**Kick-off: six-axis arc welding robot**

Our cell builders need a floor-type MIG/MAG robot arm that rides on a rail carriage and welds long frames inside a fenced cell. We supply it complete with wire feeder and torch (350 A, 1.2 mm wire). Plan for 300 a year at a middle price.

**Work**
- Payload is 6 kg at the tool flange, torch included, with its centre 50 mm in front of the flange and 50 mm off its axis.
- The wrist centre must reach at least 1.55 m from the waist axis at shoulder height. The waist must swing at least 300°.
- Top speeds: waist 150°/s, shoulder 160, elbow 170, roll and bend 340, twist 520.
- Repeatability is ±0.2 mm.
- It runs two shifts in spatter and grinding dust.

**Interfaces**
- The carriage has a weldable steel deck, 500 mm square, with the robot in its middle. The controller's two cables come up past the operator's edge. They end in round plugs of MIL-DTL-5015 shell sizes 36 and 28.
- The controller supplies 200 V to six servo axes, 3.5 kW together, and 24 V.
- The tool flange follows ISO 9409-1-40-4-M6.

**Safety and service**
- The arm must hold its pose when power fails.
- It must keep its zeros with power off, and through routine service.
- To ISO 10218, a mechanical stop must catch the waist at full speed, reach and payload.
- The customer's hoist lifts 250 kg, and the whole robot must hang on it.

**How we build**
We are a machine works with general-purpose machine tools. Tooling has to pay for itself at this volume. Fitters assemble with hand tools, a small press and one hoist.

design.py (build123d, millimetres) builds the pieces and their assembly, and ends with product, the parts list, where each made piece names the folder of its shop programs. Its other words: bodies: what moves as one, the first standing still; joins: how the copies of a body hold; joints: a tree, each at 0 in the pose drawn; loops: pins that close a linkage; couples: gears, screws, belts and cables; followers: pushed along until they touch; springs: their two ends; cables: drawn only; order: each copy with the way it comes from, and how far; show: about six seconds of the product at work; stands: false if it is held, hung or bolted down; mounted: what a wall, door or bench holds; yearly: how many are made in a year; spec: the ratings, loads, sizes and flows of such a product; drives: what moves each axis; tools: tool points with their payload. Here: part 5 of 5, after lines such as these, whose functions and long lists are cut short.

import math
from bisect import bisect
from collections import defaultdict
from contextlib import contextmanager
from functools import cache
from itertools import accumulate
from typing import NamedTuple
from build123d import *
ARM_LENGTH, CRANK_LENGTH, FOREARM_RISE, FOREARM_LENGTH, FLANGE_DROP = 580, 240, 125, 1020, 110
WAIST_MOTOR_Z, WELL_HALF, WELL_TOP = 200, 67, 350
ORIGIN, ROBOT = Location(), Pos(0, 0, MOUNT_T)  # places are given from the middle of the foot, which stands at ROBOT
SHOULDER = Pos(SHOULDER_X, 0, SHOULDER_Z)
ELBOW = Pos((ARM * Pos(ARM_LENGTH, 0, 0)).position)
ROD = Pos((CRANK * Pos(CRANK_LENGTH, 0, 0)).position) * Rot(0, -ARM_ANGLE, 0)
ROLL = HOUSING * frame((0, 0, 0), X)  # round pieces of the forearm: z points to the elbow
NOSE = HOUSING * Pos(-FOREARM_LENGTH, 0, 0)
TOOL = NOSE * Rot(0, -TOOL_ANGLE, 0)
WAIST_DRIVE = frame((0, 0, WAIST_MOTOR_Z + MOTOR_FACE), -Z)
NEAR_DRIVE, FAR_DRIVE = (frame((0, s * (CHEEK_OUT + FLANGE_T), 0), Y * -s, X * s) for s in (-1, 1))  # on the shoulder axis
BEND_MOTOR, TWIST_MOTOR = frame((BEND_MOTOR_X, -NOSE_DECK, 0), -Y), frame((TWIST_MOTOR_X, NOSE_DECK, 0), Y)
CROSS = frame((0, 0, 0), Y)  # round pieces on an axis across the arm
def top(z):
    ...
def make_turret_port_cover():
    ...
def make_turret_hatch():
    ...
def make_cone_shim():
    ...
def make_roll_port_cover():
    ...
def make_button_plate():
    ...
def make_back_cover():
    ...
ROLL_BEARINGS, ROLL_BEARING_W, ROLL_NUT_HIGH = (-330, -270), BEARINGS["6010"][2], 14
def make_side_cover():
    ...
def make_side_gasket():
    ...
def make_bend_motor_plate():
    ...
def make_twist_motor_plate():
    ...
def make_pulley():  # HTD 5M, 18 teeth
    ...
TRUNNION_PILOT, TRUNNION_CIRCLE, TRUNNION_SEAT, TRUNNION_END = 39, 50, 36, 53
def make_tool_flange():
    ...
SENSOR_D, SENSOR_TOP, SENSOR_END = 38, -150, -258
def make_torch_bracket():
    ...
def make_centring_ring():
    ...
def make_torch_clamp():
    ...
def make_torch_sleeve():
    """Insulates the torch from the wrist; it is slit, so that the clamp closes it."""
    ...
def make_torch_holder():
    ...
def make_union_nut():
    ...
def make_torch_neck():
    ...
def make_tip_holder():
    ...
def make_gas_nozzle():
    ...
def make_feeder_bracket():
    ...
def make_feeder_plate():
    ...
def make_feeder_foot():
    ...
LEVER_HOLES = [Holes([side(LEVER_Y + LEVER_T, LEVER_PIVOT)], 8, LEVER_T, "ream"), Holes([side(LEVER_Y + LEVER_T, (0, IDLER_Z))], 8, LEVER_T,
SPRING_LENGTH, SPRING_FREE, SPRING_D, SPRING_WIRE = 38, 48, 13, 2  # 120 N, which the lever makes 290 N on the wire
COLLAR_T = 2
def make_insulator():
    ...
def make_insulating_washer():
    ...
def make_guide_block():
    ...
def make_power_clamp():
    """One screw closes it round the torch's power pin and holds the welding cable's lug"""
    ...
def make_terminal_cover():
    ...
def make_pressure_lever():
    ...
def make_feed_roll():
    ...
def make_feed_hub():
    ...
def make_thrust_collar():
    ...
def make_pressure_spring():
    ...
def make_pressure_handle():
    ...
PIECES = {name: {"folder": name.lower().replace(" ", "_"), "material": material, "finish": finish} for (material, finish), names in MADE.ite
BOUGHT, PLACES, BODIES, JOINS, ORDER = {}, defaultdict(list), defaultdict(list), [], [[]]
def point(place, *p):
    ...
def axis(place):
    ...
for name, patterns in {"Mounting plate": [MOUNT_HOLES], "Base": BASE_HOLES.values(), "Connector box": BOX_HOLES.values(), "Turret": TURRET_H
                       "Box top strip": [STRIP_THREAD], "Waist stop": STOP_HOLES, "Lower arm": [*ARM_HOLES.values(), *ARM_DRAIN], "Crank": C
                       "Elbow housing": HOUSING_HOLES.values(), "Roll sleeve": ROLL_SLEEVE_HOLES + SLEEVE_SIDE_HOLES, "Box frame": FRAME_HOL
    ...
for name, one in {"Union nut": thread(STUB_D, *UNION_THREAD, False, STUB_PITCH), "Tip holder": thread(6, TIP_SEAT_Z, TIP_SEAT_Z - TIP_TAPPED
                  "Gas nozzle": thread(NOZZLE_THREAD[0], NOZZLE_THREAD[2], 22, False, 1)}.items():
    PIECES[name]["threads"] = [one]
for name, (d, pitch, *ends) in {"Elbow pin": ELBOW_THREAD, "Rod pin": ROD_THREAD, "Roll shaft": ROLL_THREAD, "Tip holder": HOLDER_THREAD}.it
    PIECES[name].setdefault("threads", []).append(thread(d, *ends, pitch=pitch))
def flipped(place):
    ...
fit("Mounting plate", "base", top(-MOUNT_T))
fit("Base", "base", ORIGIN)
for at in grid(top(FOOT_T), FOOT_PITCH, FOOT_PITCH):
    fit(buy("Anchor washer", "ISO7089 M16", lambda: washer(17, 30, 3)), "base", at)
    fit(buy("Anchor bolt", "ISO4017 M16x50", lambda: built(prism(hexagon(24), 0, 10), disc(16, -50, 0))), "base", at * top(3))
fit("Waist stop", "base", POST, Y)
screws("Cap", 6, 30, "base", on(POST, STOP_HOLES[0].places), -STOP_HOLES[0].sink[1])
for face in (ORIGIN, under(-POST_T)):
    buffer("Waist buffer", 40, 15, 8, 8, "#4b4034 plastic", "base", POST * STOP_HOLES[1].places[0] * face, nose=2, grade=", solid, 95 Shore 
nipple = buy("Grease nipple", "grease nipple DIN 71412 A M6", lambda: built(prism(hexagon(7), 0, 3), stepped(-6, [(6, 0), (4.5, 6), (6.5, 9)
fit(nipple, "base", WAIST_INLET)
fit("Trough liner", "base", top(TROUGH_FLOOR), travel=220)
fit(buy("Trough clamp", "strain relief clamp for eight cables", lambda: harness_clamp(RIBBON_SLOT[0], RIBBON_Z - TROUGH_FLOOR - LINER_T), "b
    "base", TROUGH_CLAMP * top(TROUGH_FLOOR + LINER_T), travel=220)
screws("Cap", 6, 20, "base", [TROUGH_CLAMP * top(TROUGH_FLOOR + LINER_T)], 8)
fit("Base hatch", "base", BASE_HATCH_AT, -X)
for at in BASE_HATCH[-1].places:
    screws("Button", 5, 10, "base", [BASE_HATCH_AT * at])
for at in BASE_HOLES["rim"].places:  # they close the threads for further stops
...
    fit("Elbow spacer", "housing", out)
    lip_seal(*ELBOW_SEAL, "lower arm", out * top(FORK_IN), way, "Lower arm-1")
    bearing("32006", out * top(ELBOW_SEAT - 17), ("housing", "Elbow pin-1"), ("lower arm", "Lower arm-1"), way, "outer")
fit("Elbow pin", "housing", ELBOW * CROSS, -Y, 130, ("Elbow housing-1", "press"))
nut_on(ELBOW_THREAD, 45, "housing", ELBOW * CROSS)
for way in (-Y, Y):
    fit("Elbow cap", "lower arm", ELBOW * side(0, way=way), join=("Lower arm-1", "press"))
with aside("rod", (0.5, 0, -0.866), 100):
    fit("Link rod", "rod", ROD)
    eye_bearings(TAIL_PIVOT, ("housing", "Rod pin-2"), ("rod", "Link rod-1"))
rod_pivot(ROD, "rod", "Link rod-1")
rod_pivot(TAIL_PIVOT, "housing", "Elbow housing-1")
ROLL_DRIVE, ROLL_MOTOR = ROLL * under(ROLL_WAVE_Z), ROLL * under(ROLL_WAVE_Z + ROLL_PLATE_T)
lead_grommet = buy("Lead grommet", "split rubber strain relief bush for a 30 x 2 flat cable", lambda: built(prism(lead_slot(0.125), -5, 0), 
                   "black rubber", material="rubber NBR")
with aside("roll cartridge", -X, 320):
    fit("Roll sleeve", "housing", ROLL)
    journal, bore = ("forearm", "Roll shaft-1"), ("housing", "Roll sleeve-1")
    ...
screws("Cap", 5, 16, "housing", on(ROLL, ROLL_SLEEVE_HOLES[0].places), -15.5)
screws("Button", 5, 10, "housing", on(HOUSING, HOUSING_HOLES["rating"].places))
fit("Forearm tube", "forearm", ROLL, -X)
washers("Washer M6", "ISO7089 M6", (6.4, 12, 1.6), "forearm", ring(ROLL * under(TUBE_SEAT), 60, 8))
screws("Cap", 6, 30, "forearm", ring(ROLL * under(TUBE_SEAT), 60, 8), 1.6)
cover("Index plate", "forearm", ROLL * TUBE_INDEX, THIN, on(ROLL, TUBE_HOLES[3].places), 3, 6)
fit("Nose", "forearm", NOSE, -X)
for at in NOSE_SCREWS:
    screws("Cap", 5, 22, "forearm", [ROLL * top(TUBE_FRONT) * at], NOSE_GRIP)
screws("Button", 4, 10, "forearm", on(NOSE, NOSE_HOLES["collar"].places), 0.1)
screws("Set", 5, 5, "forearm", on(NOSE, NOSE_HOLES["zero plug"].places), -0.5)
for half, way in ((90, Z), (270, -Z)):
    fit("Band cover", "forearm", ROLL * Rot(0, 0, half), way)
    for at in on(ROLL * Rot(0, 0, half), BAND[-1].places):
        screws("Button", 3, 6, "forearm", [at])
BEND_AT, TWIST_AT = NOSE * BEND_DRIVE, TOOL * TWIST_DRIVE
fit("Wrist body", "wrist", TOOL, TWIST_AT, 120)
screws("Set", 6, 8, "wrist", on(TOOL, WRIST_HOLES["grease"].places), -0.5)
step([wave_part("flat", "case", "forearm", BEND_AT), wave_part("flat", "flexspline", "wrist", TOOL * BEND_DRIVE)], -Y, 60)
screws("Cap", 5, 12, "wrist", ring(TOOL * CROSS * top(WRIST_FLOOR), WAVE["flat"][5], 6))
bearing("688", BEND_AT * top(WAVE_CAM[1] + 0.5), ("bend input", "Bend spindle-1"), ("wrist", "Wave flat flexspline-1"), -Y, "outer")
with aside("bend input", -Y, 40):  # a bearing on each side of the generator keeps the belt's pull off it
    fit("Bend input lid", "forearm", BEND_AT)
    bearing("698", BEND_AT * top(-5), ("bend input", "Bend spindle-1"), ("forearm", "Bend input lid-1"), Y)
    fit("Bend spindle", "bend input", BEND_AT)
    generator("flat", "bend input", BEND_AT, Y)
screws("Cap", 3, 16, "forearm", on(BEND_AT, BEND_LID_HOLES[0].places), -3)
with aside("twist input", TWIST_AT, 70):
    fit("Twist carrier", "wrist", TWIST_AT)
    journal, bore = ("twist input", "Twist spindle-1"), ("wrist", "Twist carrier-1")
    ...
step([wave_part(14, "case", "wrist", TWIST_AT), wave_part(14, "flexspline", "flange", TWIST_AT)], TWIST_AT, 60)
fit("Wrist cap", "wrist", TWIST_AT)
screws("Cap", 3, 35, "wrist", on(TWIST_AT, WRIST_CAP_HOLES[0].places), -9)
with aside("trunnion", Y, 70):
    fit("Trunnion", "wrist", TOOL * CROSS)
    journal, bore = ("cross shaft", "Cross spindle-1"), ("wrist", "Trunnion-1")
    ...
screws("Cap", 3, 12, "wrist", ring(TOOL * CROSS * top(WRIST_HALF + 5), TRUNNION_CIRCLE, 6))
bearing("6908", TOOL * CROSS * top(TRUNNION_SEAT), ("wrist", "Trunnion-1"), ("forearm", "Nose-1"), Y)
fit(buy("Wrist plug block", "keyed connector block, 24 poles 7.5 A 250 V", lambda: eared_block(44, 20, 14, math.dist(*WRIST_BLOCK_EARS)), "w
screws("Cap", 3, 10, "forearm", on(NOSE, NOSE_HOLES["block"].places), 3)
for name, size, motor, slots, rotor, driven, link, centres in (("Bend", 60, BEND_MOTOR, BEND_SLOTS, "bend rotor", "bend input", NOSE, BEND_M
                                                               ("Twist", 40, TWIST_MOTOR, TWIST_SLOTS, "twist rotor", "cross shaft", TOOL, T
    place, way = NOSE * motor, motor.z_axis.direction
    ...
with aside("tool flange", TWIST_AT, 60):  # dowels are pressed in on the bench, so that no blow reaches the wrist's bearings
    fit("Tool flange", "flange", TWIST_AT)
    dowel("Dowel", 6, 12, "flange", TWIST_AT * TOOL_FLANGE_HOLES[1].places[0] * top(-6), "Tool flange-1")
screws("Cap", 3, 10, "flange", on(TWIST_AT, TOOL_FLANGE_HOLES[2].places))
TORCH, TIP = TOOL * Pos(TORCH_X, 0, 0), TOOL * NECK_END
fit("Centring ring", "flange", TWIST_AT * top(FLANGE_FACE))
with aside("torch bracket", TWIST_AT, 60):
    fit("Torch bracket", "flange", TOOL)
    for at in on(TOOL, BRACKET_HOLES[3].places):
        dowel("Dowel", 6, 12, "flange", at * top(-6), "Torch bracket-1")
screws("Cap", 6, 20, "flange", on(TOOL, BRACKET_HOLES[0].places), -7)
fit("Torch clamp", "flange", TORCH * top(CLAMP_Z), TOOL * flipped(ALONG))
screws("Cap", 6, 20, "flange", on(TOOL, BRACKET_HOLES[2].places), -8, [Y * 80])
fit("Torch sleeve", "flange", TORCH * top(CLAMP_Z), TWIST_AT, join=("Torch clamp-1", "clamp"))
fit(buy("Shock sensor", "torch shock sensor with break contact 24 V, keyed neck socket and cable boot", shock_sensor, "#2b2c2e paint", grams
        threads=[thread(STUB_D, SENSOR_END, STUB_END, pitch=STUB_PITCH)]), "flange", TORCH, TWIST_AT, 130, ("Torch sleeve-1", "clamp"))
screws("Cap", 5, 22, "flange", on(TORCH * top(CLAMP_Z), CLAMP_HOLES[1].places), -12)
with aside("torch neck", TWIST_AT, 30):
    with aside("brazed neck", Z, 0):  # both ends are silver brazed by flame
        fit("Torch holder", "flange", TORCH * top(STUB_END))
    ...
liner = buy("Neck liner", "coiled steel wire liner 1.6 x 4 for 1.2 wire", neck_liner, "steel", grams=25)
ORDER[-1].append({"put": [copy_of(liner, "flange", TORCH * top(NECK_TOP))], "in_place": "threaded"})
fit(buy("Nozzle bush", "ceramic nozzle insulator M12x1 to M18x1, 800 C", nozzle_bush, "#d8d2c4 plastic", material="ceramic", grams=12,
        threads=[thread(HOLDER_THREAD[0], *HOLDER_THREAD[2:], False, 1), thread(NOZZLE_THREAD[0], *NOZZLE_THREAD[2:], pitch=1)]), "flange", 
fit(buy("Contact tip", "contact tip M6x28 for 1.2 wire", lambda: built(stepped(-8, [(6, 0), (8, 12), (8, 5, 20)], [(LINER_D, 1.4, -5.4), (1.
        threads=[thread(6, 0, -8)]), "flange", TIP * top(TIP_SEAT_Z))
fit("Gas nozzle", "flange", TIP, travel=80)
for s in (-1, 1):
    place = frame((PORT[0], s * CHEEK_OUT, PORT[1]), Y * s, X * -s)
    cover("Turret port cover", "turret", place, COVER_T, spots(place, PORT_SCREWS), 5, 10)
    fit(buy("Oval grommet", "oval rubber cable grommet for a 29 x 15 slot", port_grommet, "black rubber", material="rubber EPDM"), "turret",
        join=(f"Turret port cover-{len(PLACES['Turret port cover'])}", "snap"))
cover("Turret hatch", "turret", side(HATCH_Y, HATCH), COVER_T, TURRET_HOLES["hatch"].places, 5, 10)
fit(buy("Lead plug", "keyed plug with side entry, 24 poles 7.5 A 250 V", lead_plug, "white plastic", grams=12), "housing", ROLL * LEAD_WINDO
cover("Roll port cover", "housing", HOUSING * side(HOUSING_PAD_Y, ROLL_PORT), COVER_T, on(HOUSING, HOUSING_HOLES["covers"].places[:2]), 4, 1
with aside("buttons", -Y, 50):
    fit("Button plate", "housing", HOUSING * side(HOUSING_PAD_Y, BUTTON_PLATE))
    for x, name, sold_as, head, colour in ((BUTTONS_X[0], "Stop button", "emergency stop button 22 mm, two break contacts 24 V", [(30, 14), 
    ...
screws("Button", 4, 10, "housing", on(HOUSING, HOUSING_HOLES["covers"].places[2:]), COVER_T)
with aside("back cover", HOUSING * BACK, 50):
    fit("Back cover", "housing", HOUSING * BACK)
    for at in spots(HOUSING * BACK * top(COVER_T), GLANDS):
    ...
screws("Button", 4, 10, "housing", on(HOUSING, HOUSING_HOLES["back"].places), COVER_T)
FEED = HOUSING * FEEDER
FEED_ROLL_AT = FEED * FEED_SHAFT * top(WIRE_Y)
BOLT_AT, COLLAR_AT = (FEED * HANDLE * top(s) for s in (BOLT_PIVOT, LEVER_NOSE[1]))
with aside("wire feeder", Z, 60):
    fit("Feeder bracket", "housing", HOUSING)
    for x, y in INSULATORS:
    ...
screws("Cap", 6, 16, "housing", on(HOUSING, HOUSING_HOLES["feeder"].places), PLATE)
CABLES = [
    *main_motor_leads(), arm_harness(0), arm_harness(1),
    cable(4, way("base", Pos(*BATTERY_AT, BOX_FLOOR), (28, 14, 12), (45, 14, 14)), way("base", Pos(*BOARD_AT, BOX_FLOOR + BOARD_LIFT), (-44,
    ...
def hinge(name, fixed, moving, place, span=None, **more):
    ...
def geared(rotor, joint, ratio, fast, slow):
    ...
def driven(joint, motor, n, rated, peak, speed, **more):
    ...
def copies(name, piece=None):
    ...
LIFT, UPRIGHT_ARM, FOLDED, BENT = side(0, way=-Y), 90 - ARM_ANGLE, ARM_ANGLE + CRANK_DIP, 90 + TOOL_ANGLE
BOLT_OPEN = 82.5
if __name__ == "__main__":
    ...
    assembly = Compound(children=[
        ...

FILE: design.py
        *copies("Pulley", make_pulley()),  # Pulley
        *copies("Bend motor plate", make_bend_motor_plate()),  # Bend motor plate
        *copies("Side gasket", make_side_gasket()),  # Side gasket
        *copies("Side cover", make_side_cover()),  # Side cover
        *copies("Twist motor plate", make_twist_motor_plate()),  # Twist motor plate
        *copies("Tool flange", make_tool_flange()),  # Tool flange
        *copies("Centring ring", make_centring_ring()),  # Centring ring
        *copies("Torch bracket", make_torch_bracket()),  # Torch bracket
        *copies("Torch clamp", make_torch_clamp()),  # Torch clamp
        *copies("Torch sleeve", make_torch_sleeve()),  # Torch sleeve
        *copies("Torch holder", make_torch_holder()),  # Torch holder
        *copies("Union nut", make_union_nut()),  # Union nut
        *copies("Torch neck", make_torch_neck()),  # Torch neck
        *copies("Tip holder", make_tip_holder()),  # Tip holder
        *copies("Gas nozzle", make_gas_nozzle()),  # Gas nozzle
        *copies("Turret port cover", make_turret_port_cover()),  # Turret port cover
        *copies("Turret hatch", make_turret_hatch()),  # Turret hatch
        *copies("Roll port cover", make_roll_port_cover()),  # Roll port cover
        *copies("Button plate", make_button_plate()),  # Button plate
        *copies("Back cover", make_back_cover()),  # Back cover
        *copies("Feeder bracket", make_feeder_bracket()),  # Feeder bracket
        *copies("Feeder foot", make_feeder_foot()),  # Feeder foot
        *copies("Guide block", make_guide_block()),  # Guide block
        *copies("Feed hub", make_feed_hub()),  # Feed hub
        *copies("Feed roll", make_feed_roll()),  # Feed roll
        *copies("Pressure lever", make_pressure_lever()),  # Pressure lever
        *copies("Thrust collar", make_thrust_collar()),  # Thrust collar
        *copies("Pressure spring", make_pressure_spring()),  # Pressure spring
        *copies("Pressure handle", make_pressure_handle()),  # Pressure handle
        *copies("Power clamp", make_power_clamp()),  # Power clamp
        *copies("Terminal cover", make_terminal_cover()),  # Terminal cover
        *copies("Insulator", make_insulator()),  # Insulator
        *copies("Feeder plate", make_feeder_plate()),  # Feeder plate
        *copies("Insulating washer", make_insulating_washer()),  # Insulating washer
        *copies("Anchor washer"),  # Anchor washer
        *copies("Anchor bolt"),  # Anchor bolt
        *copies("Waist buffer"),  # Waist buffer
        *copies("Grease nipple"),  # Grease nipple
        *copies("Trough clamp"),  # Trough clamp
        *copies("Power socket"),  # Power socket
        *copies("Signal socket"),  # Signal socket
        *copies("Standoff"),  # Standoff
        *copies("Battery pack"),  # Battery pack
        *copies("Entry plate"),  # Entry plate
        *copies("Earth lug"),  # Earth lug
        *copies("O-ring 56"),  # O-ring 56
        *copies("Seal washer"),  # Seal washer
        *copies("O-ring 160"),  # O-ring 160
        *copies("Reducer case"),  # Reducer case
        *copies("Reducer carrier"),  # Reducer carrier
        *copies("Ribbon saddle"),  # Ribbon saddle
        *copies("Harness clamp"),  # Harness clamp
        *copies("O-ring 110"),  # O-ring 110
        *copies("Grease pipe 160"),  # Grease pipe 160
        *copies("Servo frame"),  # Servo frame
        *copies("Servo rotor"),  # Servo rotor
        *copies("Servo brake"),  # Servo brake
        *copies("Servo encoder"),  # Servo encoder
        *copies("Reducer input gear"),  # Reducer input gear
        *copies("Buffer"),  # Buffer
        *copies("Grease pipe 45"),  # Grease pipe 45
        *copies("Bearing 32004 inner"),  # Bearing 32004 inner
        *copies("Bearing 32004 outer"),  # Bearing 32004 outer
        *copies("Bearing shield"),  # Bearing shield
        *copies("Cone shim", make_cone_shim()),  # Cone shim
        *copies("Shoulder servo frame"),  # Shoulder servo frame
        *copies("Shoulder servo rotor"),  # Shoulder servo rotor
        *copies("Shoulder servo brake"),  # Shoulder servo brake
        *copies("Shoulder servo encoder"),  # Shoulder servo encoder
        *copies("Arm grommet"),  # Arm grommet
        *copies("Elbow buffer"),  # Elbow buffer
        *copies("Belly buffer"),  # Belly buffer
        *copies("Lip seal 38"),  # Lip seal 38
        *copies("Bearing 32006 inner"),  # Bearing 32006 inner
        *copies("Bearing 32006 outer"),  # Bearing 32006 outer
        *copies("Locknut M30"),  # Locknut M30
        *copies("Pin washer"),  # Pin washer
        *copies("Locknut M20"),  # Locknut M20
        *copies("Bearing 6010 inner"),  # Bearing 6010 inner
        *copies("Bearing 6010 outer"),  # Bearing 6010 outer
        *copies("Lip seal 60"),  # Lip seal 60
        *copies("Lead grommet"),  # Lead grommet
        *copies("Lead socket"),  # Lead socket
        *copies("Lead plug"),  # Lead plug
        *copies("Locknut M50"),  # Locknut M50
        *copies("Wave 17 case"),  # Wave 17 case
        *copies("Wave 17 flexspline"),  # Wave 17 flexspline
        *copies("Wrist servo frame"),  # Wrist servo frame
        *copies("Wrist servo rotor"),  # Wrist servo rotor
        *copies("Wrist servo brake"),  # Wrist servo brake
        *copies("Wrist servo encoder"),  # Wrist servo encoder
        *copies("Wave 17 generator"),  # Wave 17 generator
        *copies("Washer M6"),  # Washer M6
        *copies("Wave flat case"),  # Wave flat case
        *copies("Wave flat flexspline"),  # Wave flat flexspline
        *copies("Bearing 688 inner"),  # Bearing 688 inner
        *copies("Bearing 688 outer"),  # Bearing 688 outer
        *copies("Bearing 698 inner"),  # Bearing 698 inner
        *copies("Bearing 698 outer"),  # Bearing 698 outer
        *copies("Wave flat generator"),  # Wave flat generator
        *copies("Wave 14 generator"),  # Wave 14 generator
        *copies("Mitre gear"),  # Mitre gear
        *copies("Wave 14 case"),  # Wave 14 case
        *copies("Wave 14 flexspline"),  # Wave 14 flexspline
        *copies("Bearing 6908 inner"),  # Bearing 6908 inner
        *copies("Bearing 6908 outer"),  # Bearing 6908 outer
        *copies("Wrist plug block"),  # Wrist plug block
        *copies("Bend belt"),  # Bend belt
        *copies("Washer M5"),  # Washer M5
        *copies("Twist servo frame"),  # Twist servo frame
        *copies("Twist servo rotor"),  # Twist servo rotor
        *copies("Twist servo brake"),  # Twist servo brake
        *copies("Twist servo encoder"),  # Twist servo encoder
        *copies("Twist belt"),  # Twist belt
        *copies("Dowel"),  # Dowel
        *copies("Shock sensor"),  # Shock sensor
        *copies("Neck jacket"),  # Neck jacket
        *copies("Neck boot"),  # Neck boot
        *copies("Neck liner"),  # Neck liner
        *copies("Nozzle bush"),  # Nozzle bush
        *copies("Contact tip"),  # Contact tip
        *copies("Oval grommet"),  # Oval grommet
        *copies("Stop button"),  # Stop button
        *copies("Button nut"),  # Button nut
        *copies("Inching button"),  # Inching button
        *copies("Grommet"),  # Grommet
        *copies("Plug block"),  # Plug block
        *copies("Clinch nut"),  # Clinch nut
        *copies("Nut M6"),  # Nut M6
        *copies("Blanking plug"),  # Blanking plug
        *copies("Feed gear case"),  # Feed gear case
        *copies("Feed motor"),  # Feed motor
        *copies("Feed shaft"),  # Feed shaft
        *copies("Gas valve"),  # Gas valve
        *copies("Wide washer"),  # Wide washer
        *copies("Pressure roller"),  # Pressure roller
        *copies("Lever pivot"),  # Lever pivot
        *copies("Swing bolt"),  # Swing bolt
        *copies("Bolt pin"),  # Bolt pin
        *copies("Torch plug"),  # Torch plug
        *copies("Conduit nipple"),  # Conduit nipple
        *copies("Welding lug"),  # Welding lug
        *copies("Cap screw M6x20"),  # Cap screw M6x20
        *copies("Button screw M5x10"),  # Button screw M5x10
        *copies("Button screw M6x8"),  # Button screw M6x8
        *copies("Cap screw M3x6"),  # Cap screw M3x6
        *copies("Cap screw M6x12"),  # Cap screw M6x12
        *copies("Cap screw M5x14"),  # Cap screw M5x14
        *copies("Button screw M3x10"),  # Button screw M3x10
        *copies("Button screw M3x8"),  # Button screw M3x8
        *copies("Set screw M6x8"),  # Set screw M6x8
        *copies("Cap screw M8x55"),  # Cap screw M8x55
        *copies("Cap screw M6x16"),  # Cap screw M6x16
        *copies("Cap screw M12x70"),  # Cap screw M12x70
        *copies("Cap screw M6x25"),  # Cap screw M6x25
        *copies("Cap screw M8x22"),  # Cap screw M8x22
        *copies("Button screw M3x6"),  # Button screw M3x6
        *copies("Cap screw M8x45"),  # Cap screw M8x45
        *copies("Cap screw M4x20"),  # Cap screw M4x20
        *copies("Cap screw M5x16"),  # Cap screw M5x16
        *copies("Cap screw M3x16"),  # Cap screw M3x16
        *copies("Set screw M3x4"),  # Set screw M3x4
        *copies("Cap screw M4x16"),  # Cap screw M4x16
        *copies("Cap screw M6x30"),  # Cap screw M6x30
        *copies("Cap screw M5x22"),  # Cap screw M5x22
        *copies("Button screw M4x10"),  # Button screw M4x10
        *copies("Set screw M5x5"),  # Set screw M5x5
        *copies("Cap screw M5x12"),  # Cap screw M5x12
        *copies("Cap screw M3x35"),  # Cap screw M3x35
        *copies("Cap screw M3x12"),  # Cap screw M3x12
        *copies("Cap screw M3x10"),  # Cap screw M3x10
        *copies("Set screw M3x8"),  # Set screw M3x8
        *copies("Cap screw M4x10"),  # Cap screw M4x10
        *copies("Cap screw M4x12"),  # Cap screw M4x12
        *copies("Cap screw M6x35"),  # Cap screw M6x35
        *copies("Cap screw M4x55"),  # Cap screw M4x55
        *copies("Cap screw M3x20"),  # Cap screw M3x20
        *copies("Cap screw M8x25"),  # Cap screw M8x25
        *copies("Cap screw M4x30"),  # Cap screw M4x30
        *copies("Cap screw M5x25"),  # Cap screw M5x25
    ])

product = {
    "name": "Six-axis arc welding robot",
    "yearly": 300,
    "pieces": PIECES,
    "bodies": dict(BODIES),
    "joins": JOINS,
    "joints": [
        hinge("waist", "base", "turret", top(WAIST_MOTOR_Z - 45), [-260, 80]),
        hinge("shoulder", "turret", "lower arm", SHOULDER * LIFT, [UPRIGHT_ARM - 75, UPRIGHT_ARM + 90]),
        # The elbow's motor turns the crank, and the rod takes that to the housing: 20 to 155 degrees between crank and lower arm.
        hinge("elbow", "lower arm", "housing", ELBOW * LIFT, [FOLDED - 155, FOLDED - 20], after={"shoulder": UPRIGHT_ARM}),
        hinge("crank", "turret", "crank", SHOULDER * LIFT),
        hinge("rod pivot", "crank", "rod", ROD * LIFT),
        hinge("roll", "housing", "forearm", ROLL * top(ROLL_BEARINGS[0]), [-180, 180]),
        # These two ranges are the bare wrist's; with torch and cable on, the controller keeps to less.
        hinge("bend", "forearm", "wrist", NOSE * LIFT, [-140 - BENT, 140 - BENT]),
        hinge("twist", "wrist", "flange", TWIST_AT, [-360, 360]),
        hinge("waist rotor", "turret", "waist rotor", WAIST_DRIVE),
        hinge("shoulder rotor", "turret", "shoulder rotor", SHOULDER * NEAR_DRIVE),
        hinge("elbow rotor", "turret", "elbow rotor", SHOULDER * FAR_DRIVE),
        hinge("roll rotor", "housing", "roll rotor", ROLL_MOTOR),
        hinge("bend input", "forearm", "bend input", BEND_AT),
        hinge("bend rotor", "forearm", "bend rotor", flipped(NOSE * BEND_MOTOR)),
        hinge("twist input", "wrist", "twist input", TWIST_AT),
        hinge("cross shaft", "wrist", "cross shaft", TOOL * CROSS * top(TRUNNION_SEAT)),
        hinge("twist rotor", "forearm", "twist rotor", NOSE * TWIST_MOTOR),
        hinge("wire feed", "housing", "feed roll", flipped(FEED_ROLL_AT)),
        # To thread the wire, the bolt is pulled out of the fork and the lever thrown open.
        hinge("swing bolt", "housing", "bolt", BOLT_AT * LIFT, [0, BOLT_OPEN], holds_by=["Thrust collar-1", "Pressure lever-1"]),
        hinge("lever", "housing", "lever", FEED * LEVER_HOLES[0].places[0], [0, 110], after={"swing bolt": BOLT_OPEN}, holds_by="hand"),
        {"name": "collar", "type": "slide", "on": "bolt", "moves": "collar", "at": point(ROBOT * COLLAR_AT), "axis": axis(COLLAR_AT), "range": [-0.5, 2]},
    ],
    "followers": [{"joint": "collar", "between": ["Thrust collar-1", "Pressure lever-1"], "toward": -1}],
    "springs": [{"copy": "Pressure spring-1", "from": ["collar", point(ROBOT * COLLAR_AT, 0, 0, COLLAR_T)], "to": ["bolt", point(ROBOT * COLLAR_AT, 0, 0, COLLAR_T + SPRING_LENGTH)]}],
    "loops": [{"between": ["rod", "housing"], "at": point(ROBOT * TAIL_PIVOT), "axis": [0, -1, 0]}],
    "couples": [
        geared("waist rotor", "waist", 153, "Reducer input gear-1", "Reducer carrier-1"),
        geared("shoulder rotor", "shoulder", -153, "Reducer input gear-2", "Reducer carrier-2"),
        geared("elbow rotor", "crank", 153, "Reducer input gear-3", "Reducer carrier-3"),
        geared("roll rotor", "roll", 80, "Wave 17 generator-1", "Wave 17 flexspline-1"),
        geared("bend input", "bend", 80, "Wave flat generator-1", "Wave flat flexspline-1"),
        {"follows": "bend rotor", "drive": "bend input", "between": ["Pulley-2", "Pulley-1"], "belt": "Bend belt-1"},
        geared("twist input", "twist", -50, "Wave 14 generator-1", "Wave 14 flexspline-1"),
        {"follows": "cross shaft", "drive": "twist input", "ratio": -1, "between": ["Mitre gear-2", "Mitre gear-1"]},
        {"follows": "twist rotor", "drive": "cross shaft", "between": ["Pulley-4", "Pulley-3"], "belt": "Twist belt-1"},
    ],
    # Waist and elbow: 2.39 N m x 153 x 0.85. The shoulder (3.18 N m x 153 x 0.85 = 414) and the wrist are held to their reducers' ratings by the amplifiers.
    "drives": [
        driven("waist", "Servo", 1, 310, 930, 150),
        driven("shoulder", "Shoulder servo", 1, 412, 1029, 160),
        driven("elbow", "Servo", 2, 310, 930, 170, **{"with": "shoulder"}),
        driven("roll", "Wrist servo", 1, 22, 43, 340),
        driven("bend", "Wrist servo", 2, 15, 29, 340),
        driven("twist", "Twist servo", 1, 7, 23, 520, **{"with": "bend"}),
        {"joint": "wire feed", "by": ["Feed gear case-1", "Feed shaft-1"], "rated": 4, "peak": 10, "speed": 860},
    ],
    "tools": [{"on": "Tool flange-1", "at": point(ROBOT * TOOL, 0, 0, -FLANGE_DROP), "payload_kg": 6}],
    # Rails, fused in the cabinet. Power socket, 23 A poles: 200 V three-phase for axes 1 to 3 (5.7 A, 17 A peak; 2 x 4.4 A, 13.2 A peak) and the protective earth;
    # its 13 A poles: axes 4 to 6 (2 x 2 A, 6 A peak; 0.9 A). The six brakes and their return, 24 V 2.5 A, take the poles that are left.
    # Signal socket, 13 A poles: 5 V 1 A for the encoders, 24 V 12 A for feed motor (10 A peak, on the plug block's 16 A poles) and gas valve, and the 24 V stop chain.
    # 3.6 V goes from the fused battery pack through its board to the encoders; 350 A from the welding source to the power clamp and along the torch cable.
    # Earth goes to its own screw in the base, and by a core of each motor lead to the link that carries the motor.
    # Axes 1 to 3: a lead for motor and brake, and one for the encoder, from the sockets to each servo.
    # Axes 4 to 6: the two arm harnesses to the plug block, which takes the roll motor's leads; two leads to the roll cartridge's plug,
    # and the flat cable from its socket to the wrist's block, which takes the leads of bend and twist.
    # Stop button and shock sensor (by the torch cable and the valve's lead) are break contacts in the stop chain, which cuts the amplifiers and drops the brakes.
    # The inching button is an input of the welding interface, which drives feed motor and gas valve through the back cover.
    # The power socket's terminals with their shrink sleeves, and the sleeves and cable ties at the windows, are not drawn
    "cables": CABLES,
    "order": ORDER[0],
    "show": [
        {"move": {"shoulder": 75, "elbow": -63, "bend": -50}, "seconds": 1.2},
        {"move": {"waist": -115, "shoulder": 96, "elbow": -66, "roll": 25, "bend": -92, "twist": -35}, "seconds": 1.3},
        {"move": {"waist": -65, "roll": -25, "twist": 35, "wire feed": 1440}, "seconds": 2.5, "steady": True},
        {"move": {"waist": 0, "shoulder": 60, "elbow": -55, "roll": 0, "bend": -30, "twist": 0}, "seconds": 1},
        {"move": {"shoulder": 0, "elbow": 0, "bend": 0}, "seconds": 0.8},
    ],
    "stands": False,
    "mounted": ["Mounting plate-1"],  # welded to the rail carriage, inside a fenced cell that guards crank and links
    "spec": {"grams": 191500,
             "flows": [{"of": "shielding gas", "bar": 0.2, "in": point(ROBOT * TORCH, 3, 0, SENSOR_TOP + 40), "out": point(ROBOT * TIP, 5.3, 0, 62), "bore": 1.5}]},
}
